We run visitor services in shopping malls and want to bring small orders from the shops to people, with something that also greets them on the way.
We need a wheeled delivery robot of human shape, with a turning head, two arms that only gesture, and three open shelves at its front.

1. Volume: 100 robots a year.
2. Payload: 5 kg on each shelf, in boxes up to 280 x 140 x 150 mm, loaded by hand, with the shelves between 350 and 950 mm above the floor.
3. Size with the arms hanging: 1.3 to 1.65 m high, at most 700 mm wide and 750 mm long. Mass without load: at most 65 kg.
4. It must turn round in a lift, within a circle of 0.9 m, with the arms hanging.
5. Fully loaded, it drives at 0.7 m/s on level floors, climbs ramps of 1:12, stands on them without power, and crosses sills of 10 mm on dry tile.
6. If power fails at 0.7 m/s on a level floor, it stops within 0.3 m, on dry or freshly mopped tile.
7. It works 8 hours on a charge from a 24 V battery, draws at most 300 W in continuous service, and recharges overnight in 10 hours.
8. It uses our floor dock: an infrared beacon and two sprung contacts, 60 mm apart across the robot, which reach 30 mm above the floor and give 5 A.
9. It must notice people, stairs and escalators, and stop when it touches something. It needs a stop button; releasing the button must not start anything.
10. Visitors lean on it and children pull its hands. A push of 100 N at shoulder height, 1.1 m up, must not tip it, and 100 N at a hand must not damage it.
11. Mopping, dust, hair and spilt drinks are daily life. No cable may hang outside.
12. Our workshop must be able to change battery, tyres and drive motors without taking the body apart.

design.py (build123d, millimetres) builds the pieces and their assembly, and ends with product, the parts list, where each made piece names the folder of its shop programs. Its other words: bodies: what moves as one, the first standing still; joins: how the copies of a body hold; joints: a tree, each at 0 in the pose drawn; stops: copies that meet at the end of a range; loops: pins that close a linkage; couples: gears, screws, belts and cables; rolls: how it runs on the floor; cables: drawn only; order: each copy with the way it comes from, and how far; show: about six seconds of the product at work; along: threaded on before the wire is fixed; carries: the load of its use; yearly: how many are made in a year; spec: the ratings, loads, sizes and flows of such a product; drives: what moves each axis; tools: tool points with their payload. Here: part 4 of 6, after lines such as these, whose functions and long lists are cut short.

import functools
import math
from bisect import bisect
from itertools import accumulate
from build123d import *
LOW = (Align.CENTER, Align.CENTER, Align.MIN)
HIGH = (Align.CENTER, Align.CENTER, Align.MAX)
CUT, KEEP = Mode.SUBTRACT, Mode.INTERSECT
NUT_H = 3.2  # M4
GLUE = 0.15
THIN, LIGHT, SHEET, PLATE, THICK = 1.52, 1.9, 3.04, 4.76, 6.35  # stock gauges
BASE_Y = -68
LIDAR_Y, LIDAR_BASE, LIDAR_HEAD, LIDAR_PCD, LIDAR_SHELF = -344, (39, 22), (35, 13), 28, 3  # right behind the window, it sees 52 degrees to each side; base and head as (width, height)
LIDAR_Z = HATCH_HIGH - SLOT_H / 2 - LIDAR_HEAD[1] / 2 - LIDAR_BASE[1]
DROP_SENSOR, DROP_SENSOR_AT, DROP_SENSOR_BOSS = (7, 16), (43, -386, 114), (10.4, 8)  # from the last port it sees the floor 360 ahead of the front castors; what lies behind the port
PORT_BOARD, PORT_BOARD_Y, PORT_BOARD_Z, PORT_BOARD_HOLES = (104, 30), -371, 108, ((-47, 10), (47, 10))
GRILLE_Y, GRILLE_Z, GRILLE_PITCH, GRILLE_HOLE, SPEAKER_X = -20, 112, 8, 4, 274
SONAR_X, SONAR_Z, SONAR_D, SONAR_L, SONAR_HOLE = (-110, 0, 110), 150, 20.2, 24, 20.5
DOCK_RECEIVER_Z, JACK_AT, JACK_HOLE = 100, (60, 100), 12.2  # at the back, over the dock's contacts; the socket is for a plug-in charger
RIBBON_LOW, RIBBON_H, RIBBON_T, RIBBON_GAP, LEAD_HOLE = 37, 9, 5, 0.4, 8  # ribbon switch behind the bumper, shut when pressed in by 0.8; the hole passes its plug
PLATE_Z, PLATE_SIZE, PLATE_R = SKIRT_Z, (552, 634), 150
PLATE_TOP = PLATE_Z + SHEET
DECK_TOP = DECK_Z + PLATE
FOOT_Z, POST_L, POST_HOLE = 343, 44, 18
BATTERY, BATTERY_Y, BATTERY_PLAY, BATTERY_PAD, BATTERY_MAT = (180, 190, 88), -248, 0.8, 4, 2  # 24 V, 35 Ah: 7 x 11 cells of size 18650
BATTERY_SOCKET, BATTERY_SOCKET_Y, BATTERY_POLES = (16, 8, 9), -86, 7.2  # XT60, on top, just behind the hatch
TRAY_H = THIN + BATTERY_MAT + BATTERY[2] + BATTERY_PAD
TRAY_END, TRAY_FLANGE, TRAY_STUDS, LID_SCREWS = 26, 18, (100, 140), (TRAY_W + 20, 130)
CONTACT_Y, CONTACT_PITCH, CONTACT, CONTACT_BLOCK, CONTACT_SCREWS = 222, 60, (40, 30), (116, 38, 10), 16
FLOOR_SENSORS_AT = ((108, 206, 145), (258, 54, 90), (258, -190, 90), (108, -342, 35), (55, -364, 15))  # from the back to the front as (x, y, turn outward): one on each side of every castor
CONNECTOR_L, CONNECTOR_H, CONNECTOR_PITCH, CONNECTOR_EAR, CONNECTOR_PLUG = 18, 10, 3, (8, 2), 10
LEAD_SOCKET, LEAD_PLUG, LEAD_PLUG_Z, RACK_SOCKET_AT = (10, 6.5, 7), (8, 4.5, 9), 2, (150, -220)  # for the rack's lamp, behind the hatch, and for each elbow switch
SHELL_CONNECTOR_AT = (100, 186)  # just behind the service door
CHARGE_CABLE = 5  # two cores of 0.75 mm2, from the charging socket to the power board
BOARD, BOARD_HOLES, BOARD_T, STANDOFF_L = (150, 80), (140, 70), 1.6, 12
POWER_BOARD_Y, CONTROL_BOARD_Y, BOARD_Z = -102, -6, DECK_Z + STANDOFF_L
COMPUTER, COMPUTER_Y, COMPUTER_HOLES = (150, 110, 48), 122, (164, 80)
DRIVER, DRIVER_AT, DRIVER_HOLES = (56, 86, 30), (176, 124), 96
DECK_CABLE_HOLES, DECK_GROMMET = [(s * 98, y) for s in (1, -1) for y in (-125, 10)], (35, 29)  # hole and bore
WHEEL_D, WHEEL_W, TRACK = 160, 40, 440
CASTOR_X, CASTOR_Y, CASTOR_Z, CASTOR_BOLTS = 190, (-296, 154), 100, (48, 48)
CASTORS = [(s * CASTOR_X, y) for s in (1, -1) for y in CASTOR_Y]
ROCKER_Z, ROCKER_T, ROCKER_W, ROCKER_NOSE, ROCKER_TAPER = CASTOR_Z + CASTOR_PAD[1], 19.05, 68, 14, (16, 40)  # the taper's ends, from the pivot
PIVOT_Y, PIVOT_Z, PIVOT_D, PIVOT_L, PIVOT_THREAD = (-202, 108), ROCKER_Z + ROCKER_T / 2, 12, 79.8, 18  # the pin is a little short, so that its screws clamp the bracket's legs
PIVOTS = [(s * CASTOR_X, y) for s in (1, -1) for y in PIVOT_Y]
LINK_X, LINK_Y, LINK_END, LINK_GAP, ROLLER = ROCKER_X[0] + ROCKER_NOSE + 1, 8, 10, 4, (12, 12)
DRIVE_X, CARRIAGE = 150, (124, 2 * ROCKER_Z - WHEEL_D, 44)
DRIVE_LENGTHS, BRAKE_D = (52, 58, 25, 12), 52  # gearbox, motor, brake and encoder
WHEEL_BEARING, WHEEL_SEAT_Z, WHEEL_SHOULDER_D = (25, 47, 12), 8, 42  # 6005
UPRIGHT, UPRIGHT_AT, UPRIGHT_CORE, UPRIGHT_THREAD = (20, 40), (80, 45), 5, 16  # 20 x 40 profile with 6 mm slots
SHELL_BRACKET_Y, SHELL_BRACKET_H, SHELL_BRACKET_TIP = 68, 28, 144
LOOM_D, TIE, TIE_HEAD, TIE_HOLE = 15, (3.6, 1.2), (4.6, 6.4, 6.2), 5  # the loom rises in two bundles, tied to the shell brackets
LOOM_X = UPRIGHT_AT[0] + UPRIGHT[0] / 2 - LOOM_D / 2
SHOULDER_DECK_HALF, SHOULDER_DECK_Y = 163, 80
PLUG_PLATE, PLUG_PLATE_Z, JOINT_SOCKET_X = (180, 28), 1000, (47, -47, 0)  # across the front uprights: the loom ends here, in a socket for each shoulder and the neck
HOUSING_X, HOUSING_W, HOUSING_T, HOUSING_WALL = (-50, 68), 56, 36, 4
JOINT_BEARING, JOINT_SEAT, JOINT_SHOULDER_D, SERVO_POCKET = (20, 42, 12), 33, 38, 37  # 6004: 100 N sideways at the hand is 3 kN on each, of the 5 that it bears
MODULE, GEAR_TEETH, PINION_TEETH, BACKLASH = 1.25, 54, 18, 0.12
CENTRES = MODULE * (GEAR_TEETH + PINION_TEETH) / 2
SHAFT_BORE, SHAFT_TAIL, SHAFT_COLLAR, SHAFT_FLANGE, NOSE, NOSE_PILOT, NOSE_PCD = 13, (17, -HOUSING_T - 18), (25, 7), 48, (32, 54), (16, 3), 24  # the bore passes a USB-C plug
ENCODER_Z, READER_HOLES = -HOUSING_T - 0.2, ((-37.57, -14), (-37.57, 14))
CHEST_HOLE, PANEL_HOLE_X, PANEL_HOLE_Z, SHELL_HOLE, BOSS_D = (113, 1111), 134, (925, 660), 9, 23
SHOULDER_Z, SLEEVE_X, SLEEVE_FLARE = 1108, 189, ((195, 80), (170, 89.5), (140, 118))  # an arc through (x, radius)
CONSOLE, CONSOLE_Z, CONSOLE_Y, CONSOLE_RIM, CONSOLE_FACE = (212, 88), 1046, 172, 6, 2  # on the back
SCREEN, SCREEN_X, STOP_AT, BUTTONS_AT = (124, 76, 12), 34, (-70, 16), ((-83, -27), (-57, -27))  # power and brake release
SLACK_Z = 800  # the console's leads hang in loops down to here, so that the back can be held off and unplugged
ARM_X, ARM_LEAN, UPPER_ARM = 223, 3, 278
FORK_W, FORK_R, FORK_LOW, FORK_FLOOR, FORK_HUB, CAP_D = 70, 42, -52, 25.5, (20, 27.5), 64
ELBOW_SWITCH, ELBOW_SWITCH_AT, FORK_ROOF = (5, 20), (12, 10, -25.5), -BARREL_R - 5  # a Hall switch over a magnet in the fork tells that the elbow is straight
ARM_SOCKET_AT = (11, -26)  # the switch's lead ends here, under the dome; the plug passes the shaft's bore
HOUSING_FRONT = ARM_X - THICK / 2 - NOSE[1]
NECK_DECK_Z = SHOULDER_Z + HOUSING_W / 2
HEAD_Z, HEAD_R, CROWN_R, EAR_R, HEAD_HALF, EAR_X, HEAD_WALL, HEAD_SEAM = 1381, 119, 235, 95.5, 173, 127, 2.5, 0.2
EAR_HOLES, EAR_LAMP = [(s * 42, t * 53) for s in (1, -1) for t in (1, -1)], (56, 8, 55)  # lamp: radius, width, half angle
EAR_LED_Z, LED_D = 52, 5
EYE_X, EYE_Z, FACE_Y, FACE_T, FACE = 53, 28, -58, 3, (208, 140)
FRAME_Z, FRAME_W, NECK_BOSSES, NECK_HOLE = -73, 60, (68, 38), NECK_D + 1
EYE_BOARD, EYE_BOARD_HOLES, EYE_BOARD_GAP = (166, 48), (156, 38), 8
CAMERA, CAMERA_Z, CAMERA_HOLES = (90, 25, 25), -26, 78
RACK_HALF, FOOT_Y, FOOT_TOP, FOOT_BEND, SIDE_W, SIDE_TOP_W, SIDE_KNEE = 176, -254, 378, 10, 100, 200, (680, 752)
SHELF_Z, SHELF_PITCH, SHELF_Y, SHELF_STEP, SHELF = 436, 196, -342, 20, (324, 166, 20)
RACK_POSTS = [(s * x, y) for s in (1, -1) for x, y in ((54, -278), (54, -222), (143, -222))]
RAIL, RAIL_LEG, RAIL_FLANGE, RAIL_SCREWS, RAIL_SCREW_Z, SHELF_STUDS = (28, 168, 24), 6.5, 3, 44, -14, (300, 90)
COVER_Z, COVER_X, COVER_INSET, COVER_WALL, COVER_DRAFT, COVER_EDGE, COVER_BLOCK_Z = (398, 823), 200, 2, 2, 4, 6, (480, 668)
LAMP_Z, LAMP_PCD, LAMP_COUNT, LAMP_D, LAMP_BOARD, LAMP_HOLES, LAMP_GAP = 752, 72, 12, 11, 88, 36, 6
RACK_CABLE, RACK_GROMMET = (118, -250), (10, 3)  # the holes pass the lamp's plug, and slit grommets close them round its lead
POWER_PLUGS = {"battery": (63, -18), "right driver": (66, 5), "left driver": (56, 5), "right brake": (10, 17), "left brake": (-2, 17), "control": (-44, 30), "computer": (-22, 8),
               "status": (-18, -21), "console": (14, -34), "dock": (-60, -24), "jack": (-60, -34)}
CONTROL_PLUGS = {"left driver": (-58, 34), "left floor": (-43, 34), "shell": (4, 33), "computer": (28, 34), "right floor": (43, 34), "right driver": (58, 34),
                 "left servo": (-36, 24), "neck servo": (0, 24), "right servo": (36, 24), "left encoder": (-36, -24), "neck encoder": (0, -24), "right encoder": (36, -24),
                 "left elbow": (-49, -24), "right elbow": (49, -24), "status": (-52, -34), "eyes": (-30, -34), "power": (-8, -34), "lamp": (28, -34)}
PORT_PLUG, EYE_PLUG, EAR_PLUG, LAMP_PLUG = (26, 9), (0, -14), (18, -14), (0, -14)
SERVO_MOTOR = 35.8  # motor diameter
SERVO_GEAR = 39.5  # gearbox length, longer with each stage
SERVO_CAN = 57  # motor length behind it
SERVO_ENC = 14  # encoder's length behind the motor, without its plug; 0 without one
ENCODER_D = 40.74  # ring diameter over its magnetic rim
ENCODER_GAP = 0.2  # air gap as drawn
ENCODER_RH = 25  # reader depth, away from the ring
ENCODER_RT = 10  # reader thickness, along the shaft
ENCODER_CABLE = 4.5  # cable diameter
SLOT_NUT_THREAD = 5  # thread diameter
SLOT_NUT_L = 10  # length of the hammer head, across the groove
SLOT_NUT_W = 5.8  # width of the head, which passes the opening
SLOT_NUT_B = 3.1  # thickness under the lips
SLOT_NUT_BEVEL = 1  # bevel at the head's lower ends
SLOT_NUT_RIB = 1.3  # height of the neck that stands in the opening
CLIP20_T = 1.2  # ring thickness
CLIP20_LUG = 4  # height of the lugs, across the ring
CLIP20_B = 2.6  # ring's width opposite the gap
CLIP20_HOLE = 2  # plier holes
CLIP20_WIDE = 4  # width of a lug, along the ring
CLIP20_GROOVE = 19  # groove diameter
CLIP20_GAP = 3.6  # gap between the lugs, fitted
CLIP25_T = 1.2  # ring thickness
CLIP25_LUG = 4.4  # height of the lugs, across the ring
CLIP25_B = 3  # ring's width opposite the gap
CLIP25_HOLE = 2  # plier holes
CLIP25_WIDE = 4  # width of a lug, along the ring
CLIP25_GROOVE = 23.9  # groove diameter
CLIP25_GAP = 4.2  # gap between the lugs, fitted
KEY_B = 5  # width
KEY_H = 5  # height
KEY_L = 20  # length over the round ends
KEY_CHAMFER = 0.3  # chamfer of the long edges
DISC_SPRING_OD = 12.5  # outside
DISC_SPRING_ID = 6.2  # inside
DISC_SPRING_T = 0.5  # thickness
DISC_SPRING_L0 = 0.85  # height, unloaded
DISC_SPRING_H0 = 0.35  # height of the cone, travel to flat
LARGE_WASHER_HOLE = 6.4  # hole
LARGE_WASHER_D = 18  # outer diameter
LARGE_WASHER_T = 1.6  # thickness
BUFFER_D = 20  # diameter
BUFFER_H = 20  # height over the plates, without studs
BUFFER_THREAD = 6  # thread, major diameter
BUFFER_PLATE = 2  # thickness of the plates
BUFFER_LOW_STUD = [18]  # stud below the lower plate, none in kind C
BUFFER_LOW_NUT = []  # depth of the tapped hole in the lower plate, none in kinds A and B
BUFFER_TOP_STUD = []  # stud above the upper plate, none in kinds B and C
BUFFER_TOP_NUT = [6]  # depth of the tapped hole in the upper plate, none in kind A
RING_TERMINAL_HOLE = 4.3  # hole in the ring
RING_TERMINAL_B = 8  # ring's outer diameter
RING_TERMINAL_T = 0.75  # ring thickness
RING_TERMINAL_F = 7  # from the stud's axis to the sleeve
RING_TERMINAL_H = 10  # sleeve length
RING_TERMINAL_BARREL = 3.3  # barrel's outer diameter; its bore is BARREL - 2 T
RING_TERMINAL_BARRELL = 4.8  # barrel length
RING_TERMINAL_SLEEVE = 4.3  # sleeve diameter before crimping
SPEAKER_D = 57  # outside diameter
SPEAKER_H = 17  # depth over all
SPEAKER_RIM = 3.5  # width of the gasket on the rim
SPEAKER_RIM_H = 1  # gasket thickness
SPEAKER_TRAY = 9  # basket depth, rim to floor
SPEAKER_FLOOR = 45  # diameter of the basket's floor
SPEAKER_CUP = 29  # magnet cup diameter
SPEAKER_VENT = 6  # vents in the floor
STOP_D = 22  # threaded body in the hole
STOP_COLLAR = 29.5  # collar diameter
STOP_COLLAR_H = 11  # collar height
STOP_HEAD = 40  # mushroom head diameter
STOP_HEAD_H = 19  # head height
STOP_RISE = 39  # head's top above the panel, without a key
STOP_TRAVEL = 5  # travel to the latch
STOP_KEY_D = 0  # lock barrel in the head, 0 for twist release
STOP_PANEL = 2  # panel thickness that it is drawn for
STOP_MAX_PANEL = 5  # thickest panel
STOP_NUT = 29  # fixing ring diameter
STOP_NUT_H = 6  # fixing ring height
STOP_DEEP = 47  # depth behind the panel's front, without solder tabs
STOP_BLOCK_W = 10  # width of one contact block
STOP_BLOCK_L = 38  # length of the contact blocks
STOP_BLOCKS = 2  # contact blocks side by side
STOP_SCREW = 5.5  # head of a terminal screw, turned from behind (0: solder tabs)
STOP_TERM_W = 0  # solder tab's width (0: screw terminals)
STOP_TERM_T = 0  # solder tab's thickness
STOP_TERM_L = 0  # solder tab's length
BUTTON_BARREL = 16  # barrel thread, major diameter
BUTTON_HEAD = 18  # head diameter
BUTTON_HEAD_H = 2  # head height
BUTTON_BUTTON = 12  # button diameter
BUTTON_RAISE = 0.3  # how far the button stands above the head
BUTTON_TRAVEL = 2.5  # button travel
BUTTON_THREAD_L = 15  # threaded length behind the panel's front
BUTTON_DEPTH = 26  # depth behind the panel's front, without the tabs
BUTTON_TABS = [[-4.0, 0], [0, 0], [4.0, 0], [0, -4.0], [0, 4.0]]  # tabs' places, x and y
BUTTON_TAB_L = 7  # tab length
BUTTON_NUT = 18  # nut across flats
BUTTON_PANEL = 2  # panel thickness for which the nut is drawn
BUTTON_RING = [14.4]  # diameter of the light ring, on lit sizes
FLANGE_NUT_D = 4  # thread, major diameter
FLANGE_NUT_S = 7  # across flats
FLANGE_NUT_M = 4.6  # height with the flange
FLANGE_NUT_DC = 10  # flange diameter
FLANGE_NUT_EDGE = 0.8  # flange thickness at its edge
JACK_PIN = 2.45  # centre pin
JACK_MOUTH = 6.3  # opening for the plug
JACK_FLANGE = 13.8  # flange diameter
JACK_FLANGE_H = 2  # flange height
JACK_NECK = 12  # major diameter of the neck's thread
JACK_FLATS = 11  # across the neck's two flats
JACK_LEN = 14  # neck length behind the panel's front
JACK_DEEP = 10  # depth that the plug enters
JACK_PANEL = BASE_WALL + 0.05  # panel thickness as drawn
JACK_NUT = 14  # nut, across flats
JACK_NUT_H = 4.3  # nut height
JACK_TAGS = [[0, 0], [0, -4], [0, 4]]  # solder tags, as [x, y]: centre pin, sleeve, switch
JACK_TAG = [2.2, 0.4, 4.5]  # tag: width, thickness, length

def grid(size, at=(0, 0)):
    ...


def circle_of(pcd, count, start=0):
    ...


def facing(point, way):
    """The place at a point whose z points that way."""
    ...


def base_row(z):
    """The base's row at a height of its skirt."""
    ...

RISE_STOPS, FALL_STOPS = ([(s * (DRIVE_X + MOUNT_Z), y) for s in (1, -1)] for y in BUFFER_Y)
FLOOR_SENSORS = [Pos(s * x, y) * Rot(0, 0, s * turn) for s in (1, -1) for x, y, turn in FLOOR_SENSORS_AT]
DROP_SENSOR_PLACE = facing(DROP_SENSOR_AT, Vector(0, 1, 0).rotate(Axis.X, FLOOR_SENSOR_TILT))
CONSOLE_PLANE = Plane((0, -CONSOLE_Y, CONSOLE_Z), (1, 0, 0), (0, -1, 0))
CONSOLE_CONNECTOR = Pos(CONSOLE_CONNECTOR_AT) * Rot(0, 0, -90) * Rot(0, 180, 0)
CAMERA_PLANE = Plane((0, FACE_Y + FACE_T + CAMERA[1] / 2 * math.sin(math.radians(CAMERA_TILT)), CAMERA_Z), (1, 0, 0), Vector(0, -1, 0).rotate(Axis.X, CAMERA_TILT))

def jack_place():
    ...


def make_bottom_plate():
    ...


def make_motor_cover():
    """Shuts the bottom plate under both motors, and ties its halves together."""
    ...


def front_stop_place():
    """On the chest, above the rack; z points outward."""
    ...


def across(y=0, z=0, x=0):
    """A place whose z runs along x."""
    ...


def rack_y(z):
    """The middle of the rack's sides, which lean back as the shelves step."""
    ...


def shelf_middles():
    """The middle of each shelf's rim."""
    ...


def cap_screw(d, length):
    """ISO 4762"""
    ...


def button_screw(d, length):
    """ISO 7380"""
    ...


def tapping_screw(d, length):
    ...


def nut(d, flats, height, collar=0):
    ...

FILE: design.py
def make_slot_nut_nut():
    with BuildPart() as nut:
        with BuildSketch(Plane.YZ):
            with BuildLine():
                Polyline((-SLOT_NUT_L / 2, 0), (-SLOT_NUT_L / 2, SLOT_NUT_BEVEL - SLOT_NUT_B), (SLOT_NUT_BEVEL - SLOT_NUT_L / 2, -SLOT_NUT_B), (SLOT_NUT_L / 2 - SLOT_NUT_BEVEL, -SLOT_NUT_B), (SLOT_NUT_L / 2, SLOT_NUT_BEVEL - SLOT_NUT_B), (SLOT_NUT_L / 2, 0), close=True)
            make_face()
        extrude(amount=SLOT_NUT_W / 2, both=True)
        with BuildSketch() as plan:
            Rectangle(SLOT_NUT_W, SLOT_NUT_L)
            fillet([v for v in plan.vertices() if v.X * v.Y > 0], SLOT_NUT_W * 0.45)  # two corners are round, so that it can turn one way
        extrude(amount=-SLOT_NUT_B, mode=Mode.INTERSECT)
        with BuildSketch() as neck:
            Rectangle(SLOT_NUT_W, SLOT_NUT_W)
            fillet([v for v in neck.vertices() if v.X * v.Y > 0], SLOT_NUT_W * 0.45)  # the neck's other corners stop it at a quarter turn
        extrude(amount=SLOT_NUT_RIB)
        Cylinder(SLOT_NUT_THREAD / 2, 4 * SLOT_NUT_B, mode=Mode.SUBTRACT)
    return nut.part


def make_clip20_ring():
    inner = CLIP20_GROOVE / 2  # it sits on the groove's floor
    across = CLIP20_GAP / 2 + CLIP20_WIDE / 2  # from the middle to a plier hole
    with BuildPart() as ring:
        with BuildSketch() as flat:
            with Locations((0, 0.2 * CLIP20_B)):
                Circle(inner + 0.8 * CLIP20_B)  # off centre: the ring thins towards its lugs
            with Locations((-across, -0.6 * inner), (across, -0.6 * inner)):
                Rectangle(CLIP20_WIDE, inner + CLIP20_LUG, align=(Align.CENTER, Align.MAX))
            Circle(inner + CLIP20_LUG, mode=Mode.INTERSECT)
            Circle(inner, mode=Mode.SUBTRACT)
            Rectangle(CLIP20_GAP, inner + 2 * CLIP20_LUG, align=(Align.CENTER, Align.MAX), mode=Mode.SUBTRACT)
            fillet(flat.vertices(), 0.15 * CLIP20_B)
            down = math.sqrt((inner + CLIP20_LUG - CLIP20_HOLE) ** 2 - across**2)
            with Locations((-across, -down), (across, -down)):
                Circle(CLIP20_HOLE / 2, mode=Mode.SUBTRACT)  # for the pliers
        extrude(amount=CLIP20_T)
    return ring.part


def make_clip25_ring():
    inner = CLIP25_GROOVE / 2  # it sits on the groove's floor
    across = CLIP25_GAP / 2 + CLIP25_WIDE / 2  # from the middle to a plier hole
    with BuildPart() as ring:
        with BuildSketch() as flat:
            with Locations((0, 0.2 * CLIP25_B)):
                Circle(inner + 0.8 * CLIP25_B)  # off centre: the ring thins towards its lugs
            with Locations((-across, -0.6 * inner), (across, -0.6 * inner)):
                Rectangle(CLIP25_WIDE, inner + CLIP25_LUG, align=(Align.CENTER, Align.MAX))
            Circle(inner + CLIP25_LUG, mode=Mode.INTERSECT)
            Circle(inner, mode=Mode.SUBTRACT)
            Rectangle(CLIP25_GAP, inner + 2 * CLIP25_LUG, align=(Align.CENTER, Align.MAX), mode=Mode.SUBTRACT)
            fillet(flat.vertices(), 0.15 * CLIP25_B)
            down = math.sqrt((inner + CLIP25_LUG - CLIP25_HOLE) ** 2 - across**2)
            with Locations((-across, -down), (across, -down)):
                Circle(CLIP25_HOLE / 2, mode=Mode.SUBTRACT)  # for the pliers
        extrude(amount=CLIP25_T)
    return ring.part


def make_key_key():
    with BuildPart() as key:
        with BuildSketch():
            SlotOverall(KEY_L, KEY_B)
        extrude(amount=KEY_H)
        chamfer(key.faces().sort_by(Axis.Z)[0].edges() + key.faces().sort_by(Axis.Z)[-1].edges(), KEY_CHAMFER)
    return key.part


def make_disc_spring_disc():
    with BuildPart() as disc:
        with BuildSketch(Plane.XZ):  # the cone's section; T is measured upright, so that L0 = H0 + T
            Polygon((DISC_SPRING_OD / 2, 0), (DISC_SPRING_OD / 2, DISC_SPRING_T), (DISC_SPRING_ID / 2, DISC_SPRING_L0), (DISC_SPRING_ID / 2, DISC_SPRING_H0), align=None)
            fillet(vertices(), 0.12 * DISC_SPRING_T)
        revolve(axis=Axis.Z)
    return disc.part


def make_large_washer_washer():
    with BuildPart() as washer:
        Cylinder(LARGE_WASHER_D / 2, LARGE_WASHER_T, align=(Align.CENTER, Align.CENTER, Align.MIN))
        fillet(washer.edges().filter_by(GeomType.CIRCLE).sort_by(Axis.Z)[-1], 0.2 * LARGE_WASHER_T)  # the punch rolls one edge over
        Hole(LARGE_WASHER_HOLE / 2)
    return washer.part


def buffer_helper(studs, nuts):
    low = (Align.CENTER, Align.CENTER, Align.MIN)
    with BuildPart() as plate:
        Cylinder(BUFFER_D / 2 - 0.3, BUFFER_PLATE, align=low)
        for length in studs:
            with Locations((0, 0, -length)):
                Cylinder(BUFFER_THREAD / 2, length + 0.1, align=low)
            chamfer(plate.faces().sort_by(Axis.Z)[0].edges(), 0.12 * BUFFER_THREAD)
        for depth in nuts:  # a closed bush, riveted in the plate and buried in the rubber
            Cylinder(0.78 * BUFFER_THREAD, depth + 1, align=low)
            Cylinder(BUFFER_THREAD / 2, depth, align=low, mode=Mode.SUBTRACT)
    return plate.part


def make_buffer_lower_plate():
    return buffer_helper(BUFFER_LOW_STUD, BUFFER_LOW_NUT)


def make_buffer_rubber_body():
    with BuildPart() as rubber:
        with Locations((0, 0, BUFFER_H / 2)):
            Cylinder(BUFFER_D / 2, BUFFER_H - 2 * BUFFER_PLATE)
        for depth in BUFFER_LOW_NUT:
            Cylinder(0.78 * BUFFER_THREAD + 0.02, 2 * depth + 2.04, mode=Mode.SUBTRACT)
        for depth in BUFFER_TOP_NUT:
            with Locations((0, 0, BUFFER_H)):
                Cylinder(0.78 * BUFFER_THREAD + 0.02, 2 * depth + 2.04, mode=Mode.SUBTRACT)
    return rubber.part


def make_buffer_upper_plate():
    with BuildPart() as plate:
        with Locations(Location((0, 0, BUFFER_H), (180, 0, 0))):
            add(buffer_helper(BUFFER_TOP_STUD, BUFFER_TOP_NUT))
    return plate.part


def make_ring_terminal_terminal():
    with BuildPart() as terminal:
        with BuildSketch():
            Circle(RING_TERMINAL_B / 2)
            with Locations((RING_TERMINAL_F / 2 - 0.1, 0)):
                Rectangle(RING_TERMINAL_F - 0.2, 0.85 * RING_TERMINAL_BARREL)  # the neck, which runs into the barrel
            Circle(RING_TERMINAL_HOLE / 2, mode=Mode.SUBTRACT)
        extrude(amount=RING_TERMINAL_T)
        with BuildSketch(Plane.YZ.offset(RING_TERMINAL_F - 0.8)):
            with Locations((0, RING_TERMINAL_BARREL / 2)):
                Circle(RING_TERMINAL_BARREL / 2)
                Circle(RING_TERMINAL_BARREL / 2 - RING_TERMINAL_T, mode=Mode.SUBTRACT)
        extrude(amount=RING_TERMINAL_BARRELL)
    return terminal.part


def make_ring_terminal_sleeve():
    with BuildPart() as sleeve:
        with BuildSketch(Plane.YZ.offset(RING_TERMINAL_F)):
            with Locations((0, RING_TERMINAL_BARREL / 2)):
                Circle(RING_TERMINAL_SLEEVE / 2)
                Circle(RING_TERMINAL_BARREL / 2 + 0.03, mode=Mode.SUBTRACT)
        extrude(amount=RING_TERMINAL_H)
        fillet(sleeve.edges().filter_by(GeomType.CIRCLE).group_by(Axis.X)[-1].sort_by(SortBy.RADIUS)[-1], 0.2)
    return sleeve.part


def make_speaker_basket():
    a, b, g = SPEAKER_D / 2 - SPEAKER_RIM - 0.8, SPEAKER_FLOOR / 2, -SPEAKER_RIM_H
    with BuildPart() as basket:
        with BuildSketch(Plane.XZ):  # 0.5 mm sheet, pressed to a tray with a flat rim
            with BuildLine():
                Polyline((0, -SPEAKER_TRAY), (b, -SPEAKER_TRAY), (a, g), (SPEAKER_D / 2, g), (SPEAKER_D / 2, g - 0.5), (a + 0.5, g - 0.5), (b + 0.4, -SPEAKER_TRAY - 0.5), (0, -SPEAKER_TRAY - 0.5), close=True)
            make_face()
        revolve(axis=Axis.Z)
        with PolarLocations((SPEAKER_CUP + SPEAKER_FLOOR) / 4, 6):
            Cylinder(SPEAKER_VENT / 2, 100, mode=Mode.SUBTRACT)
        with Locations((0, 0, -SPEAKER_H)):
            Cylinder(SPEAKER_CUP / 2, SPEAKER_H - SPEAKER_TRAY, align=(Align.CENTER, Align.CENTER, Align.MIN))  # the magnet in its cup
        fillet(basket.edges().group_by(Axis.Z)[0], 0.5)
    return basket.part


def make_speaker_cone():
    a, g, c = SPEAKER_D / 2 - SPEAKER_RIM, -SPEAKER_RIM_H, SPEAKER_CUP * 0.36
    roll, low = 0.07 * SPEAKER_D, -SPEAKER_TRAY + 0.6
    with BuildPart() as cone:
        with BuildSketch(Plane.XZ):  # rim, roll, cone and dome: one curve drawn twice, 0.25 mm apart
            with BuildLine():
                for up in (0, 0.25):
                    Line((a - 0.02, g + up), (a - 0.8, g + up))
                    ThreePointArc((a - 0.8, g + up), (a - 0.8 - roll / 2, g + up + 0.1 * roll), (a - 0.8 - roll, g + up))
                    Line((a - 0.8 - roll, g + up), (c, low + up))
                    ThreePointArc((c, low + up), (c / 2, low + up + 0.19 * c), (0, low + up + 0.25 * c))
                Line((a - 0.02, g), (a - 0.02, g + 0.25))
                Line((0, low + 0.25 * c), (0, low + 0.25 * c + 0.25))
            make_face()
        revolve(axis=Axis.Z)
    return cone.part


def make_speaker_gasket():
    with BuildPart() as gasket:
        Cylinder(SPEAKER_D / 2, SPEAKER_RIM_H, align=(Align.CENTER, Align.CENTER, Align.MAX))
        Cylinder(SPEAKER_D / 2 - SPEAKER_RIM, SPEAKER_RIM_H, align=(Align.CENTER, Align.CENTER, Align.MAX), mode=Mode.SUBTRACT)
    return gasket.part


def make_speaker_terminals():
    wide = (SPEAKER_FLOOR - SPEAKER_CUP) / 2 - 0.6
    with BuildPart() as terminals:
        with Locations((0, -(SPEAKER_FLOOR + SPEAKER_CUP) / 4, -SPEAKER_TRAY - 0.5)):
            Box(SPEAKER_CUP * 0.38, wide, 0.6, align=(Align.CENTER, Align.CENTER, Align.MAX))
        with Locations((-SPEAKER_CUP * 0.1, -(SPEAKER_FLOOR + SPEAKER_CUP) / 4, -SPEAKER_TRAY - 1.1), (SPEAKER_CUP * 0.1, -(SPEAKER_FLOOR + SPEAKER_CUP) / 4, -SPEAKER_TRAY - 1.1)):
            Cylinder(min(wide, SPEAKER_CUP * 0.2) * 0.4, 0.2, align=(Align.CENTER, Align.CENTER, Align.MAX))  # solder
    return terminals.part


def make_stop_body():
    with BuildPart() as body:
        Cylinder(STOP_COLLAR / 2, STOP_COLLAR_H, align=(Align.CENTER, Align.CENTER, Align.MIN))
        fillet(body.edges().group_by(Axis.Z)[-1], 1.2)
        Cylinder(STOP_D / 2, STOP_MAX_PANEL + STOP_NUT_H + 2, rotation=(180, 0, 0), align=(Align.CENTER, Align.CENTER, Align.MIN))
        with Locations((0, 0, STOP_COLLAR_H)):
            Cylinder(0.41 * STOP_D + 0.15, 2 * STOP_TRAVEL + 2, mode=Mode.SUBTRACT)  # the head's stem slides here
    return body.part


def make_stop_head():
    with BuildPart() as head:
        with Locations((0, 0, STOP_RISE - STOP_HEAD_H / 2)):
            Cylinder(STOP_HEAD / 2, STOP_HEAD_H)
        fillet(head.edges().group_by(Axis.Z)[-1], 0.5 * STOP_HEAD_H)
        fillet(head.edges().group_by(Axis.Z)[0], 1.5)
        with Locations((0, 0, STOP_COLLAR_H - 0.8)):
            Cylinder(0.41 * STOP_D, STOP_RISE - STOP_COLLAR_H - 2, align=(Align.CENTER, Align.CENTER, Align.MIN))
        if STOP_KEY_D:
            with Locations((0, 0, STOP_RISE - 1)):
                Cylinder(STOP_KEY_D / 2, 5, align=(Align.CENTER, Align.CENTER, Align.MIN))
            with Locations((0, 0, STOP_RISE + 4)):
                Box(2, 0.55 * STOP_KEY_D, 6, mode=Mode.SUBTRACT)  # keyway
        else:
            with BuildSketch(Plane.XY.offset(STOP_RISE)):  # arrows that show the way to turn
                for a in (0, 120, 240):
                    SlotArc(CenterArc((0, 0), 0.19 * STOP_HEAD, a, 60), 0.035 * STOP_HEAD)
                    with Locations(Location((0.19 * STOP_HEAD * math.cos(math.radians(a)), 0.19 * STOP_HEAD * math.sin(math.radians(a)), 0), (0, 0, a + 30))):
                        RegularPolygon(0.07 * STOP_HEAD, 3)
            extrude(amount=-0.7, mode=Mode.SUBTRACT)
    return head.part


def make_stop_nut():
    with BuildPart() as nut:
        with Locations((0, 0, -STOP_PANEL - STOP_NUT_H / 2)):
            Cylinder(STOP_NUT / 2, STOP_NUT_H)
            with PolarLocations(STOP_NUT / 2, 12):
                Cylinder(0.05 * STOP_NUT, STOP_NUT_H, mode=Mode.SUBTRACT)
            Cylinder(STOP_D / 2, STOP_NUT_H, mode=Mode.SUBTRACT)
    return nut.part


def make_stop_contacts():
    top = -STOP_MAX_PANEL - STOP_NUT_H - 2
    with BuildPart() as contacts:
        with Locations((0, 0, top - 3)):
            Box(STOP_COLLAR, STOP_COLLAR, 6)  # coupling on the body's end
        fillet(contacts.edges().filter_by(Axis.Z), 2)
        with Locations((0, 0, (top - 6 - STOP_DEEP) / 2)):
            with GridLocations(STOP_BLOCK_W, 0, STOP_BLOCKS, 1):
                Box(STOP_BLOCK_W - 0.3, STOP_BLOCK_L, STOP_DEEP + top - 6)
        if STOP_SCREW:
            with GridLocations(STOP_BLOCK_W, STOP_BLOCK_L, STOP_BLOCKS, 2):
                with Locations((0, 0, 8 - STOP_DEEP)):
                    Box(4.5, 12, 4.5, mode=Mode.SUBTRACT)  # the wire goes in at the block's end
            with GridLocations(STOP_BLOCK_W, STOP_BLOCK_L - 10, STOP_BLOCKS, 2):
                with Locations((0, 0, -STOP_DEEP)):
                    Cylinder(STOP_SCREW / 2 + 0.5, 6, mode=Mode.SUBTRACT)
                with Locations((0, 0, 2.2 - STOP_DEEP)):
                    Cylinder(STOP_SCREW / 2, 2.4)  # terminal screw, sunk
                with Locations((0, 0, 1 - STOP_DEEP)):
                    Box(STOP_SCREW, 1, 1.6, mode=Mode.SUBTRACT)
        else:
            with Locations((0, 0, -STOP_DEEP - STOP_TERM_L / 2)):
                with GridLocations(STOP_BLOCK_W, STOP_BLOCK_L - 1.6 * STOP_TERM_W, STOP_BLOCKS, 2):
                    Box(STOP_TERM_W, STOP_TERM_T, STOP_TERM_L)
    return contacts.part


def make_button_body():
    with BuildPart() as body:
        with Locations((0, 0, BUTTON_HEAD_H / 2)):
            Cylinder(BUTTON_HEAD / 2, BUTTON_HEAD_H)
        chamfer(body.edges().sort_by(Axis.Z)[-1], 0.8)
        with Locations((0, 0, -BUTTON_THREAD_L / 2)):
            Cylinder(BUTTON_BARREL / 2, BUTTON_THREAD_L)
        with Locations((0, 0, -BUTTON_DEPTH / 2)):
            Cylinder(BUTTON_BARREL / 2 - 1, BUTTON_DEPTH)  # plastic switch block
        with Locations(*[(x, y, -BUTTON_DEPTH - BUTTON_TAB_L / 2) for x, y in BUTTON_TABS]):
            Box(0.5, 2.2 if BUTTON_BARREL < 14 else 2.8, BUTTON_TAB_L)
        with Locations(*[Location((x, y, -BUTTON_DEPTH - BUTTON_TAB_L + 2), (0, 90, 0)) for x, y in BUTTON_TABS]):
            Cylinder(0.6, 1, mode=Mode.SUBTRACT)
        for ring in BUTTON_RING:  # light ring round the button
            with Locations((0, 0, BUTTON_HEAD_H)):
                Cylinder(ring / 2, 0.5, mode=Mode.SUBTRACT)
        with Locations((0, 0, BUTTON_HEAD_H - 2.6 - BUTTON_TRAVEL)):
            Cylinder(BUTTON_BUTTON / 2 + 0.1, 9, align=(Align.CENTER, Align.CENTER, Align.MIN), mode=Mode.SUBTRACT)
    return body.part

def make_button_button():
    with BuildPart() as button:
        with Locations((0, 0, BUTTON_HEAD_H - 2.5)):
            Cylinder(BUTTON_BUTTON / 2, 2.5 + BUTTON_RAISE, align=(Align.CENTER, Align.CENTER, Align.MIN))
        fillet(button.edges().sort_by(Axis.Z)[-1], 0.25)
    return button.part


def make_button_nut():
    with BuildPart() as nut:
        with BuildSketch(Plane.XY.offset(-BUTTON_PANEL)):
            RegularPolygon(BUTTON_NUT / 2, 6, major_radius=False)
            Circle(BUTTON_BARREL / 2 + 0.04, mode=Mode.SUBTRACT)
        extrude(amount=-3)
    return nut.part


def make_flange_nut():
    with BuildPart() as nut:
        with BuildSketch():
            RegularPolygon(FLANGE_NUT_S / 2, 6, major_radius=False)
        extrude(amount=FLANGE_NUT_M)
        Cone(0.475 * FLANGE_NUT_S + 1.732 * FLANGE_NUT_M, 0.475 * FLANGE_NUT_S, FLANGE_NUT_M, align=LOW, mode=KEEP)  # takes the top corners off
        Cylinder(FLANGE_NUT_DC / 2, FLANGE_NUT_EDGE, align=LOW)
        with Locations((0, 0, FLANGE_NUT_EDGE)):
            Cone(FLANGE_NUT_DC / 2, FLANGE_NUT_S / 2, 0.22 * (FLANGE_NUT_DC - FLANGE_NUT_S), align=LOW)  # the flange slopes up to the flats
        Cylinder(FLANGE_NUT_D / 2, FLANGE_NUT_M, align=LOW, mode=CUT)
    return nut.part


def make_jack_body():
    with BuildPart() as body:
        Cylinder(JACK_NECK / 2, JACK_LEN, align=HIGH)
        Box(JACK_NECK, JACK_FLATS, 2 * JACK_LEN, mode=KEEP)
        Cylinder(JACK_FLANGE / 2, JACK_FLANGE_H, align=LOW)
        chamfer(body.edges().group_by(Axis.Z)[-1], 0.5)
        with Locations((0, 0, JACK_FLANGE_H)):
            Cylinder(JACK_MOUTH / 2, JACK_DEEP, align=HIGH, mode=CUT)
    return body.part


def make_jack_metal():
    wide, thick, long = JACK_TAG
    with BuildPart() as metal:
        with Locations((0, 0, JACK_FLANGE_H - JACK_DEEP)):
            Cylinder(JACK_PIN / 2, JACK_DEEP - 1, align=LOW)
        fillet(metal.edges().group_by(Axis.Z)[-1], 0.3 * JACK_PIN)
        for x, y in JACK_TAGS:
            with Locations((x, y, -JACK_LEN - long / 2)):
                Box(wide, thick, long)
            with Locations(Location((x, y, -JACK_LEN - 0.65 * long), (90, 0, 0))):
                Cylinder(0.28 * wide, 2, mode=CUT)  # wire eye
    return metal.part


def make_jack_nut():
    with BuildPart() as nut:
        with BuildSketch(Plane.XY.offset(-JACK_PANEL)):
            RegularPolygon(JACK_NUT / 2, 6, major_radius=False, rotation=30)
            Circle(JACK_NECK / 2 + 0.02, mode=CUT)
        extrude(amount=-JACK_NUT_H)
    return nut.part


# Places

SIDES = (1, -1)  # right, left
DOWN, HALF_TURN = Rot(180, 0, 0), Rot(0, 0, 180)
FRONT_AND_BACK = (Location(), HALF_TURN)
BASE_ENDS = (Location(), Pos(0, 2 * BASE_Y) * HALF_TURN)
DRIVES = [Plane((s * DRIVE_X, BASE_Y, WHEEL_D / 2), (0, s, 0), (s, 0, 0)).location for s in SIDES]
CASTOR_PLACES = [Pos(x, y, CASTOR_Z) * Rot(0, 0, -90) for x, y in CASTORS]
ROCKERS = [Pos(0, 0, ROCKER_Z), Pos(0, 0, ROCKER_Z + ROCKER_T) * Rot(0, 180, 0)]
PIVOT_PLACES = [Pos(x, y, PIVOT_Z) for x, y in PIVOTS]
LINKS = [facing((s * LINK_X, LINK_Y, PIVOT_Z), (-s, 0, 0)) for s in SIDES]
BUFFER_PLACES = [*(Pos(x, y, ROCKER_Z + ROCKER_T) for x, y in RISE_STOPS), *(Pos(x, y, PLATE_TOP + POST_L) for x, y in FALL_STOPS)]
CONTACTS = [(s * CONTACT_PITCH / 2, CONTACT_Y) for s in SIDES]
TERMINALS = [Pos(x, y, PLATE_Z + NUT_H) * Rot(0, 0, -90) for x, y in CONTACTS]
SPEAKERS = [Plane((s * SPEAKER_X, GRILLE_Y, GRILLE_Z), (0, s, 0), (s, 0, 0)).location for s in SIDES]
SONAR_ROW = base_row(SONAR_Z)
SONARS = [facing((x, SONAR_ROW[3] + SONAR_ROW[2] * (1 - abs(x / SONAR_ROW[1]) ** SONAR_ROW[4]) ** (1 / SONAR_ROW[4]), SONAR_Z), (0, 1, 0)) for x in SONAR_X]
DOCK_RECEIVER = facing((0, sum(base_row(DOCK_RECEIVER_Z)[2:4]), DOCK_RECEIVER_Z), (0, 1, 0))
FLOOR_SENSOR_PLACES = [Pos(0, 0, PLATE_Z) * place for place in FLOOR_SENSORS]
BOARD_POSTS = [*grid(BOARD_HOLES, (0, POWER_BOARD_Y)), *grid(BOARD_HOLES, (0, CONTROL_BOARD_Y))]
SHELL_BRACKETS = [Pos(0, 0, z) * turn for z in PANEL_HOLE_Z for turn in FRONT_AND_BACK]
SLOT_PLACES = [at * Plane((UPRIGHT_AT[0] + UPRIGHT[0] / 2, t * (UPRIGHT_AT[1] - 10), 0), (0, 0, 1), (1, 0, 0)).location for at in SHELL_BRACKETS for t in SIDES]
SHELL_FIXINGS = [turn * facing((s * x, -y, z), (0, -1, 0)) for turn in FRONT_AND_BACK
                 for x, y, z in ((CHEST_HOLE[0], SHOULDER_DECK_Y, CHEST_HOLE[1]), *((PANEL_HOLE_X, SHELL_BRACKET_Y, z) for z in PANEL_HOLE_Z)) for s in SIDES]
UNITS = [*(Plane((s * HOUSING_FRONT, 0, SHOULDER_Z), (0, s, 0), (s, 0, 0)).location for s in SIDES), Plane((0, 0, NECK_DECK_Z), (0, 1, 0), (0, 0, 1)).location]  # right and left shoulder, neck
UNIT_ANGLES = (ARM_LEAN, -ARM_LEAN, 0)
OUTPUTS = [unit * Rot(0, 0, angle) for unit, angle in zip(UNITS, UNIT_ANGLES)]
SERVOS = [unit * Pos(CENTRES, 0, -HOUSING_WALL) for unit in UNITS]
PINIONS = [unit * Pos(CENTRES, 0) * Rot(0, 0, 180 / PINION_TEETH - angle * GEAR_TEETH / PINION_TEETH) for unit, angle in zip(UNITS, UNIT_ANGLES)]
STOP_PLATES = [OUTPUTS[0] * Pos(0, 0, SHAFT_COLLAR[1] - SHEET), OUTPUTS[1] * Pos(0, 0, SHAFT_COLLAR[1]) * DOWN, OUTPUTS[2] * Pos(0, 0, SHAFT_COLLAR[1] - SHEET)]
READERS = [unit * Pos(0, 0, -HOUSING_T) * Rot(0, 180, 0) for unit in UNITS]
ENCODER_RINGS = [output * Pos(0, 0, ENCODER_Z) * Rot(0, 180, 0) for output in OUTPUTS]
ELBOWS = [Pos(s * ARM_X, 0, SHOULDER_Z) * Rot(ARM_LEAN, 0, 0) * Pos(0, 0, -UPPER_ARM) for s in SIDES]
FOREARMS = [elbow * turn for elbow, turn in zip(ELBOWS, FRONT_AND_BACK)]
ARMS = [forearm * Pos(0, 0, UPPER_ARM) for forearm in FOREARMS]
HEAD = Pos(0, 0, HEAD_Z)
EAR_FIXINGS = [HEAD * turn * across(y, z, EAR_X) for turn in FRONT_AND_BACK for y, z in EAR_HOLES]
EAR_LEDS = [HEAD * turn * across(0, EAR_LED_Z, EAR_X - 4 - SHEET) for turn in FRONT_AND_BACK]
EYE_BOARD_PLACE = HEAD * Plane((0, FACE_Y + FACE_T + EYE_BOARD_GAP + BOARD_T, EYE_Z), (1, 0, 0), (0, -1, 0)).location
CAMERA_PLACE = HEAD * CAMERA_PLANE.location
CONSOLE_FRONT = HALF_TURN * CONSOLE_PLANE.location
STOP_PLACE, SCREEN_PLACE = CONSOLE_FRONT * Pos(STOP_AT), CONSOLE_FRONT * Pos(SCREEN_X, 0, -CONSOLE_FACE - GLUE)
STOP_BUTTONS = (STOP_PLACE, front_stop_place())  # on the back and on the chest
BUTTON_PLACE, RELEASE_PLACE = (CONSOLE_FRONT * Pos(spot) for spot in BUTTONS_AT)
PLUG_PLATE_PLACE = Plane((0, -UPRIGHT_AT[1] - UPRIGHT[1] / 2, PLUG_PLATE_Z), (1, 0, 0), (0, -1, 0)).location
PLUG_PLATE_FIXINGS = [PLUG_PLATE_PLACE * Pos(s * UPRIGHT_AT[0], 0) * Rot(0, 0, 90) for s in SIDES]
CONNECTORS = [Pos(*SHELL_CONNECTOR_AT, DECK_TOP), CONSOLE_FRONT * CONSOLE_CONNECTOR, *(PLUG_PLATE_PLACE * Pos(x, 0, SHEET) for x in JOINT_SOCKET_X)]  # base shell, console, both shoulders, neck
LEAD_SOCKETS = [*(arm * across(*ARM_SOCKET_AT, THICK / 2 + GLUE) * Rot(0, 0, -90) for arm in ARMS), Pos(*RACK_SOCKET_AT, DECK_TOP + GLUE)]
LAMP_PLACE = Plane((COVER_X - COVER_WALL - 0.05, rack_y(LAMP_Z), LAMP_Z), (0, 1, 0), (1, 0, 0)).location
LAMP_BOARD_PLACE = LAMP_PLACE * Pos(0, 0, -LAMP_GAP - 4 - BOARD_T)
SHELF_FIXINGS = [Pos(x, y, z - SHELF[2]) for middle, z in shelf_middles() for x, y in grid(SHELF_STUDS, (0, middle))]


def up_at(points, z):
    return [Pos(x, y, z) for x, y in points]


def down_at(points, z):
    return [Pos(x, y, z) * DOWN for x, y in points]


def each(places, within, piece):
    """A copy of the piece at each of the places within each of the places."""
    return [place * inner * piece for place in places for inner in within]


def at(places, piece):
    return [place * piece for place in places]


# Words of the product

def made(folder, material, finish, **words):
    return {"folder": folder, "material": material, "finish": finish, **words}


def unit_part(name, material, finish, grams, **words):
    return {"bought": name, "material": material, "finish": finish, "grams": grams, **words}


def thread(d, pitch, start, end, male=False):
    return {"male": male, "d": d, "pitch": pitch, "from": [round(v, 3) for v in start], "to": [round(v, 3) for v in end]}


def copies(name, count, first=1):
    return [f"{name}-{k}" for k in range(first, first + count)]


def share(name, index, count):
    """The copies that belong to one of several like units, which has count of them."""
    return copies(name, count, index * count + 1)


def put(names, way=None, travel=40):
    names = [names] if isinstance(names, str) else names
    return {"put": names, "from": [round(v, 4) for v in way], "travel": travel} if way else {"put": names}


def group(name, steps, way=None, travel=40):
    return [{"group": name, "steps": steps}, put("@" + name, way, travel)]


def point(place, *local):
    return [round(v, 2) for v in (place * Pos(*local)).position]


def heading(place, *local):
    return tuple((place * Pos(*local)).position - place.position)


def cable(d, *corners, body="frame"):
    """A cable round its corners, in bends of 3.3 diameters; a body's name among them says who holds the corners after it."""
    points, bodies = [], []
    for corner in corners:
        if isinstance(corner, str):
            body = corner
        else:
            points.append(Vector(*corner))
            bodies.append(body)
    ways = [(q - p).normalized() for p, q in zip(points, points[1:])]
    through = [(bodies[0], points[0], ways[0])]
    for holder, corner, before, after in zip(bodies[1:], points[1:], ways, ways[1:]):
        back = max(3.3 * d * math.tan(math.radians(before.get_angle(after)) / 2), d)
        through += [(holder, corner - before * back, before), (holder, corner + after * back, after)]
    through.append((bodies[-1], points[-1], ways[-1]))
    return {"d": d, "finish": "black plastic", "through": [[holder, [round(v, 2) for v in p], [round(v, 3) for v in way]] for holder, p, way in through]}


def power_plug(name, z):
    """Corners from a plug of the power board up to z."""
    x, y = POWER_PLUGS[name]
    return (x, POWER_BOARD_Y + y, BOARD_Z + BOARD_T), (x, POWER_BOARD_Y + y, z)


def control_plug(name, z):
    x, y = CONTROL_PLUGS[name]
    return (x, CONTROL_BOARD_Y + y, BOARD_Z + BOARD_T), (x, CONTROL_BOARD_Y + y, z)


def through_deck(side, end, dx, dy, *heights):
    """Corners on the upright line through one of the middle deck's cable holes: end 0 is the front pair."""
    x, y = DECK_CABLE_HOLES[end]
    return [(side * (x + dx), y + dy, z) for z in heights]


def up_spine(side, lane):
    """Corners of one of the six lanes of a bundle, through both its ties, and of the way inward above it."""
    x, y = circle_of(LOOM_D - 5, 6)[lane]
    return [(side * (LOOM_X + x), y, z) for z in (PANEL_HOLE_Z[1] - 60, *PANEL_HOLE_Z[::-1], PANEL_HOLE_Z[0] + 25)] + [(side * (50 + x), y, PANEL_HOLE_Z[0] + 50)]


def into_front(x, y, z, lead):
    """Corners into a socket on a case's front face."""
    return (x, y - lead, z), (x, y, z)


def from_socket(k, x, lead):
    """Corners from the back of a loom socket."""
    return [point(CONNECTORS[k], x, -CONNECTOR_EAR[0] / 2 - run, CONNECTOR_H / 2) for run in (0, lead)]


def from_plug(k, x, z, lead):
    """Corners from the back of a loom plug."""
    return [point(CONNECTORS[k], x, CONNECTOR_L - CONNECTOR_EAR[0] / 2 + CONNECTOR_PLUG + run, z) for run in (0, lead)]


def joint_leads(d, name, side, lane, unit, x, *corners):
    """A lead from the control board up the spine to a joint unit's socket, and the unit's own lead from the plug round the corners."""
    return [cable(d, *control_plug(name, 420), *up_spine(side, lane), *from_socket(2 + unit, x, 32)[::-1]), cable(d, *from_plug(2 + unit, x, CONNECTOR_H / 2, 16), *corners)]


def into_lead_plug(k):
    return [point(LEAD_SOCKETS[k], 0, 0, LEAD_PLUG_Z + LEAD_PLUG[2] + run) for run in (12, 0)]


def into_lead_socket(k):
    return [point(LEAD_SOCKETS[k], 0, LEAD_SOCKET[1] / 2 + run, LEAD_SOCKET[2] / 2) for run in (14, 0)]


def floor_cables(k):
    """One side's chain of floor sensors, from the back to the front, clear of wheels and rockers."""
    s, z = SIDES[k], PLATE_Z + 20
    into = lambda n, x: [point(FLOOR_SENSOR_PLACES[len(FLOOR_SENSORS_AT) * k + n], s * x, 0, rise) for rise in (z - PLATE_Z, 0)]
    between = (((104, 72), (230, 68)), ((256, BASE_Y),), ((108, -192),), ((100, -356),))
    found = [cable(3, *control_plug(f"{SIDE_NAMES[k]} floor", 224), *through_deck(s, 1, -5, 5, 224, 120), (s * 98, 80, z), *into(0, 2)),
             *(cable(3, *into(n, -2)[::-1], *[(s * x, y, z) for x, y in corners], *into(n + 1, 2)) for n, corners in enumerate(between))]
    if s > 0:
        found.append(cable(3, *into(len(between), -2)[::-1], (66, -352, 100), (66, -352, 128), *[point(DROP_SENSOR_PLACE, 0, 0, DROP_SENSOR[1] + run) for run in (14, 0)]))
    return found


def shell_lead(x, upper, z):
    """Corners from the lower or upper row of the shell's plug down to z."""
    start, corner = from_plug(0, x, 3 + 4 * upper, 11 + 6 * upper)
    return start, corner, (*corner[:2], z)


def shell_cables():
    """What stays in the base shell when it is lifted."""
    ribbon_z, skirt = RIBBON_LOW + RIBBON_H / 2, base_row(RIBBON_LOW)[2]
    into = lambda place, depth: [point(place, 0, 0, -depth - run) for run in (25, 0)]
    over = lambda place, z: (*into(place, SONAR_L)[0][:2], z)
    speaker = lambda k, z: [*((SIDES[k] * x, y, z) for x, y in ((160, 210), (238, 130), (246, 30))), (SIDES[k] * 250, GRILLE_Y + 34, 130), *(point(SPEAKERS[k], 0, -18.5, -depth) for depth in (24, SPEAKER_TRAY + 1.1))]
    charging, jack = shell_lead(-5, 1, 120), into(jack_place(), JACK_LEN + JACK_TAG[2])
    return [cable(3, *shell_lead(-10, 0, 172), over(SONARS[0], 172), *into(SONARS[0], SONAR_L)),
            cable(3, *shell_lead(-5, 0, SONAR_Z), *into(SONARS[1], SONAR_L)),
            cable(3, *shell_lead(5, 0, 172), over(SONARS[2], 172), *into(SONARS[2], SONAR_L)),
            cable(3, *shell_lead(0, 0, 125), over(DOCK_RECEIVER, 125), *into(DOCK_RECEIVER, SONAR_L)),
            cable(CHARGE_CABLE, *charging, (charging[-1][0], *jack[0][1:]), *jack),
            cable(3, *shell_lead(10, 0, 172), *speaker(0, 172)),
            cable(3, *shell_lead(-10, 1, 176), *speaker(1, 176)),
            cable(3, *shell_lead(0, 1, 70), (0, 232, 70), (0, 232, ribbon_z), (0, BASE_Y + skirt, ribbon_z)),
            cable(3, *shell_lead(5, 1, 176), (164, 214, 176), (243, 130, 176), (256, BASE_Y, 176), (246, -240, 176), (215, -315, 165), (150, -355, 150), (110, -372, 84), (0, -372, 84), (0, -372, ribbon_z), (0, BASE_Y - skirt, ribbon_z))]


def console_cables():
    """From the console's loom socket to its three buttons."""
    leads = ((8, STOP_PLACE * Pos(0, -14), STOP_DEEP, 72), (0, RELEASE_PLACE, BUTTON_DEPTH + BUTTON_TAB_L, 62), (-8, BUTTON_PLACE, BUTTON_DEPTH + BUTTON_TAB_L, 80))
    found = []
    for x, button, depth, turn in leads:
        start, corner = from_socket(1, x, 10)
        found.append(cable(3, start, corner, (corner[0], CONSOLE_Y - turn, corner[2]), point(button, 0, 0, -turn), point(button, 0, 0, -depth)))
    return found


def cables():
    computer_y, driver_y, socket_z = COMPUTER_Y - COMPUTER[1] / 2, DRIVER_AT[1] - DRIVER[1] / 2, DECK_TOP + 16
    battery_y, battery_z = BATTERY_Y + BATTERY_SOCKET_Y, PLATE_TOP + THIN + BATTERY_MAT + BATTERY[2] + BATTERY_SOCKET[2]
    motor_x, motor_z, brake_x = DRIVE_X - sum(DRIVE_LENGTHS[:2]) + 16, WHEEL_D / 2 + 36.5, DRIVE_X - sum(DRIVE_LENGTHS[:2]) - DRIVE_LENGTHS[2] / 2
    neck_top, port_y, console_plug = HEAD_Z + FRAME_Z, PORT_BOARD_Y + PORT_PLUG[1], from_plug(1, 0, CONNECTOR_H / 2, 20)
    servo_end, reader_end = -SERVO_GEAR - SERVO_CAN - SERVO_ENC - 4.5, ENCODER_D / 2 + ENCODER_GAP + ENCODER_RH + 4
    loom = [
        *shell_cables(), *console_cables(),
        cable(6, *from_socket(0, 7, 50), (107, 70, 244), (100, 34, 254), *control_plug("shell", 258)[::-1]),
        cable(CHARGE_CABLE, *from_socket(0, -7, 50), (93, 70, 244), (84, -150, 252), *power_plug("jack", 252)[::-1]),
        cable(6, *power_plug("control", 240), *control_plug("power", 240)[::-1]),
        cable(4, *power_plug("status", 250), *control_plug("status", 250)[::-1]),
        cable(5, *power_plug("computer", 272), (66, -60, 272), (66, computer_y - 20, 272), *into_front(66, computer_y, socket_z, 20)),
        cable(4, *control_plug("computer", 240), (40, computer_y - 14, 240), (40, computer_y - 14, socket_z), (40, computer_y, socket_z)),
        cable(4, *[(0, y, LIDAR_Z + LIDAR_BASE[1] / 2) for y in (LIDAR_Y + LIDAR_BASE[0] / 2, -220)], (-66, -150, 276), (-66, computer_y - 16, 276), *into_front(-66, computer_y, socket_z, 16)),
        cable(5, *[(PORT_PLUG[0], port_y, z) for z in (PORT_BOARD_Z + BOARD_T, 147)], (114, port_y, 147), (114, -170, 147), *through_deck(1, 0, -6, -10, 147, 278), (54, computer_y - 20, 278), *into_front(54, computer_y, socket_z, 20)),
        cable(5, *into_front(-22, computer_y, socket_z, 22)[::-1], (-22, computer_y - 22, 420), *up_spine(-1, 2), (-62, 84, 975), (-62, 84, SLACK_Z), (-SCREEN_X, 106, SLACK_Z), (-SCREEN_X, 106, CONSOLE_Z),
              point(SCREEN_PLACE, 0, 0, -SCREEN[2])),
        cable(3.5, *into_front(16, computer_y, socket_z, 22)[::-1], (16, computer_y - 22, 420), *up_spine(1, 3), (2.2, 0, 1020), (2.2, 0, 1070), "head", (2.2, 0, neck_top + 16),
              *[point(CAMERA_PLACE, 2.2, 0, -depth) for depth in (54, CAMERA[2])]),
        *joint_leads(3, "eyes", -1, 5, 2, 0, (-2.2, 0, 1045), (-2.2, 0, 1070), "head", (-2.2, 0, neck_top + 16), (-2.2, 0, HEAD_Z + EYE_Z + EYE_PLUG[1]), point(EYE_BOARD_PLACE, *EYE_PLUG, 0)),
        cable(5, *power_plug("console", 250), (16, -42, 262), (16, -42, 420), *up_spine(1, 1), (55, 90, 975), (55, 90, SLACK_Z), *[(console_plug[1][0], 95, z) for z in (SLACK_Z, console_plug[1][2])], *console_plug[::-1]),
        cable(3, *from_plug(1, 8, CONNECTOR_H / 2, 12), (-2, 95, CONSOLE_Z), (-2, 95, SLACK_Z + 15), (24, 84, SLACK_Z + 15), (24, 84, 945), (0, -94, 945), *[point(STOP_BUTTONS[1], 0, -14, -STOP_DEEP - run) for run in (22, 0)]),
        *joint_leads(4, "neck servo", -1, 3, 2, -7, (-14, -30, 1040), (-14, -10, 981), point(SERVOS[2], 0, -SERVO_MOTOR * 0.2, servo_end - 36), point(SERVOS[2], 0, -SERVO_MOTOR * 0.2, servo_end)),
        *joint_leads(ENCODER_CABLE, "neck encoder", 1, 4, 2, 7, (36, -30, 1055), *[point(READERS[2], x, y, ENCODER_RT / 2) for x, y in ((reader_end - 18, -36), (reader_end + 16, -36), (reader_end + 16, 0), (reader_end, 0))]),
        cable(3, *control_plug("lamp", 262), (RACK_SOCKET_AT[0], -130, 262), *into_lead_socket(2)),
        cable(3, *into_lead_plug(2)[::-1], (*RACK_CABLE, 262), (*RACK_CABLE, COVER_Z[0] + 7), (RACK_HALF + 7, RACK_CABLE[1], COVER_Z[0] + 7), (RACK_HALF + 7, rack_y(520) + 24, 440), (RACK_HALF + 3, rack_y(690) + 24, 690),
              point(LAMP_BOARD_PLACE, LAMP_PLUG[0], LAMP_PLUG[1] - 12, -7), point(LAMP_BOARD_PLACE, *LAMP_PLUG, 0)),
    ]
    for k, (s, side) in enumerate(zip(SIDES, ("right", "left"))):
        nut_x, servo, reader, crimp, pole = CONTACTS[k][0], SERVOS[k], READERS[k], RING_TERMINAL_F + RING_TERMINAL_H, s * BATTERY_POLES / 2
        switch_x, switch_y, switch_z = ELBOW_SWITCH_AT
        loom += [
            cable(4, *[(pole, battery_y, z) for z in (battery_z, 159 - 3 * s)], (105 - 3 * s, battery_y, 159 - 3 * s), *through_deck(1, 0, 7 - 3 * s, -1 - 3 * s, 159 - 3 * s, 239 - 3 * s),
                  *[(x, y - pole, z) for x, y, z in power_plug("battery", 239 - 3 * s)[::-1]]),
            cable(3, *[point(TERMINALS[k], x, 0, RING_TERMINAL_BARREL / 2) for x in (crimp, crimp + 25)], (nut_x - 6 * s, 150, 170 + 2 * s), (-60 - 2 * s, -131 + 2 * s, 170 + 2 * s), *through_deck(-1, 0, -2 * s, 2 * s - 6, 170 + 2 * s, 236 + 2 * s),
                  *[(x + 2.5 * s, y, z) for x, y, z in power_plug("dock", 236 + 2 * s)[::-1]]),
            cable(5, *power_plug(f"{side} driver", 230), (s * 160, -108, 230), (s * (DRIVER_AT[0] + 16), -20, 244), *into_front(s * (DRIVER_AT[0] + 16), driver_y, socket_z, 40)),
            cable(4, *control_plug(f"{side} driver", 236), (s * DRIVER_AT[0], 28, 236), *into_front(s * DRIVER_AT[0], driver_y, socket_z + 6, 22)),
            # Motor and brake have loops of slack, so that the drive unit can be lowered and unplugged under the robot.
            cable(6, f"{side} carriage", (s * motor_x, BASE_Y, motor_z), (s * motor_x, BASE_Y, motor_z + 30), "frame", (s * 24, 50, 140), (s * 103, 60, 140), *through_deck(s, 1, 5, -5, 140, 214), *into_front(s * (DRIVER_AT[0] - 16), driver_y, socket_z, 66)),
            cable(3, f"{side} carriage", *[(s * brake_x, BASE_Y, (WHEEL_D + BRAKE_D) / 2 + rise) for rise in (8, 40)], "frame", (s * 12, 0, 160), (s * 84, 0, 160), *through_deck(s, 0, -5, 9, 160, 222), (s * 60, -82, 222), *power_plug(f"{side} brake", 222)[::-1]),
            *floor_cables(k),
            *joint_leads(4, f"{side} servo", s, (2, 4)[k], k, -7 * s, (s * 31, s * CENTRES, 1062), point(servo, 0, -SERVO_MOTOR * 0.2, servo_end - 16), point(servo, 0, -SERVO_MOTOR * 0.2, servo_end)),
            *joint_leads(ENCODER_CABLE, f"{side} encoder", s, 0, k, 7 * s, (s * 50, -s * 48, 1062), (s * 50, -s * 48, SHOULDER_Z), (s * 70, -s * (reader_end + 16), SHOULDER_Z), point(reader, reader_end + 16, 0, ENCODER_RT / 2), point(reader, reader_end, 0, ENCODER_RT / 2)),
            *joint_leads(2.5, f"{side} elbow", s, (5, 1)[k], k, 0, (s * 44, 0, 1062), (s * 44, 0, SHOULDER_Z), (s * 100, 0, SHOULDER_Z), f"{side} upper arm", point(ARMS[k], 26, 0, 0), *into_lead_plug(k)),
            cable(2.5, *into_lead_socket(k)[::-1], *[point(ARMS[k], switch_x, switch_y, z) for z in (-70, switch_z + ELBOW_SWITCH[1] - UPPER_ARM)], body=f"{side} upper arm"),
            cable(2, *[point(EYE_BOARD_PLACE, s * EAR_PLUG[0], EAR_PLUG[1], z) for z in (0, -25)], point(EAR_LEDS[k], 0, 0, -30), point(EAR_LEDS[k], 0, 0, -4), body="head"),
        ]
    return loom


if __name__ == "__main__":
    m3x12, m4x8, m4x12, m6x10, m6x16 = cap_screw(3, 12), button_screw(4, 8), cap_screw(4, 12), button_screw(6, 10), button_screw(6, 16)
    short_tapping, long_tapping, m4_nut, m4_lock_nut = tapping_screw(2.9, 9.5), tapping_screw(3.5, 16), nut(4, 7, NUT_H), nut(4, 7, NUT_H, 1.8)
    shoulders, wheel_seats, joint_seats = UNITS[:2], up_at([(0, 0)], WHEEL_SEAT_Z) + up_at([(0, 0)], CARRIAGE[2] - WHEEL_BEARING[2]), [Pos(0, 0, -JOINT_SEAT), Pos(0, 0, -JOINT_BEARING[2])]
    contact_z, spring_seat = PLATE_Z - CONTACT_BLOCK[2] + 1 - SHEET, FORK_HUB[1] + LARGE_WASHER_T

    tray_studs, lid_screws, tray_top = grid(TRAY_STUDS, (0, BATTERY_Y)), grid(LID_SCREWS, (0, BATTERY_Y)), PLATE_TOP + TRAY_H
    rack_sides = [Plane((s * RACK_HALF, 0, 0), (0, s, 0), (s, 0, 0)).location for s in SIDES]
    rack_screws, rack_bolts = RACK_POSTS[:2] + RACK_POSTS[3:5], RACK_POSTS[2::3]
    both_ways = lambda x: [across(x=x), across(x=-x) * Rot(0, 180, 0) * HALF_TURN]
    assembly = Compound(children=[
        Pos(0, 0, PLATE_Z) * make_bottom_plate(),  # Bottom plate-1
        Pos(0, BASE_Y, PLATE_Z - LIGHT) * make_motor_cover(),  # Motor cover-1
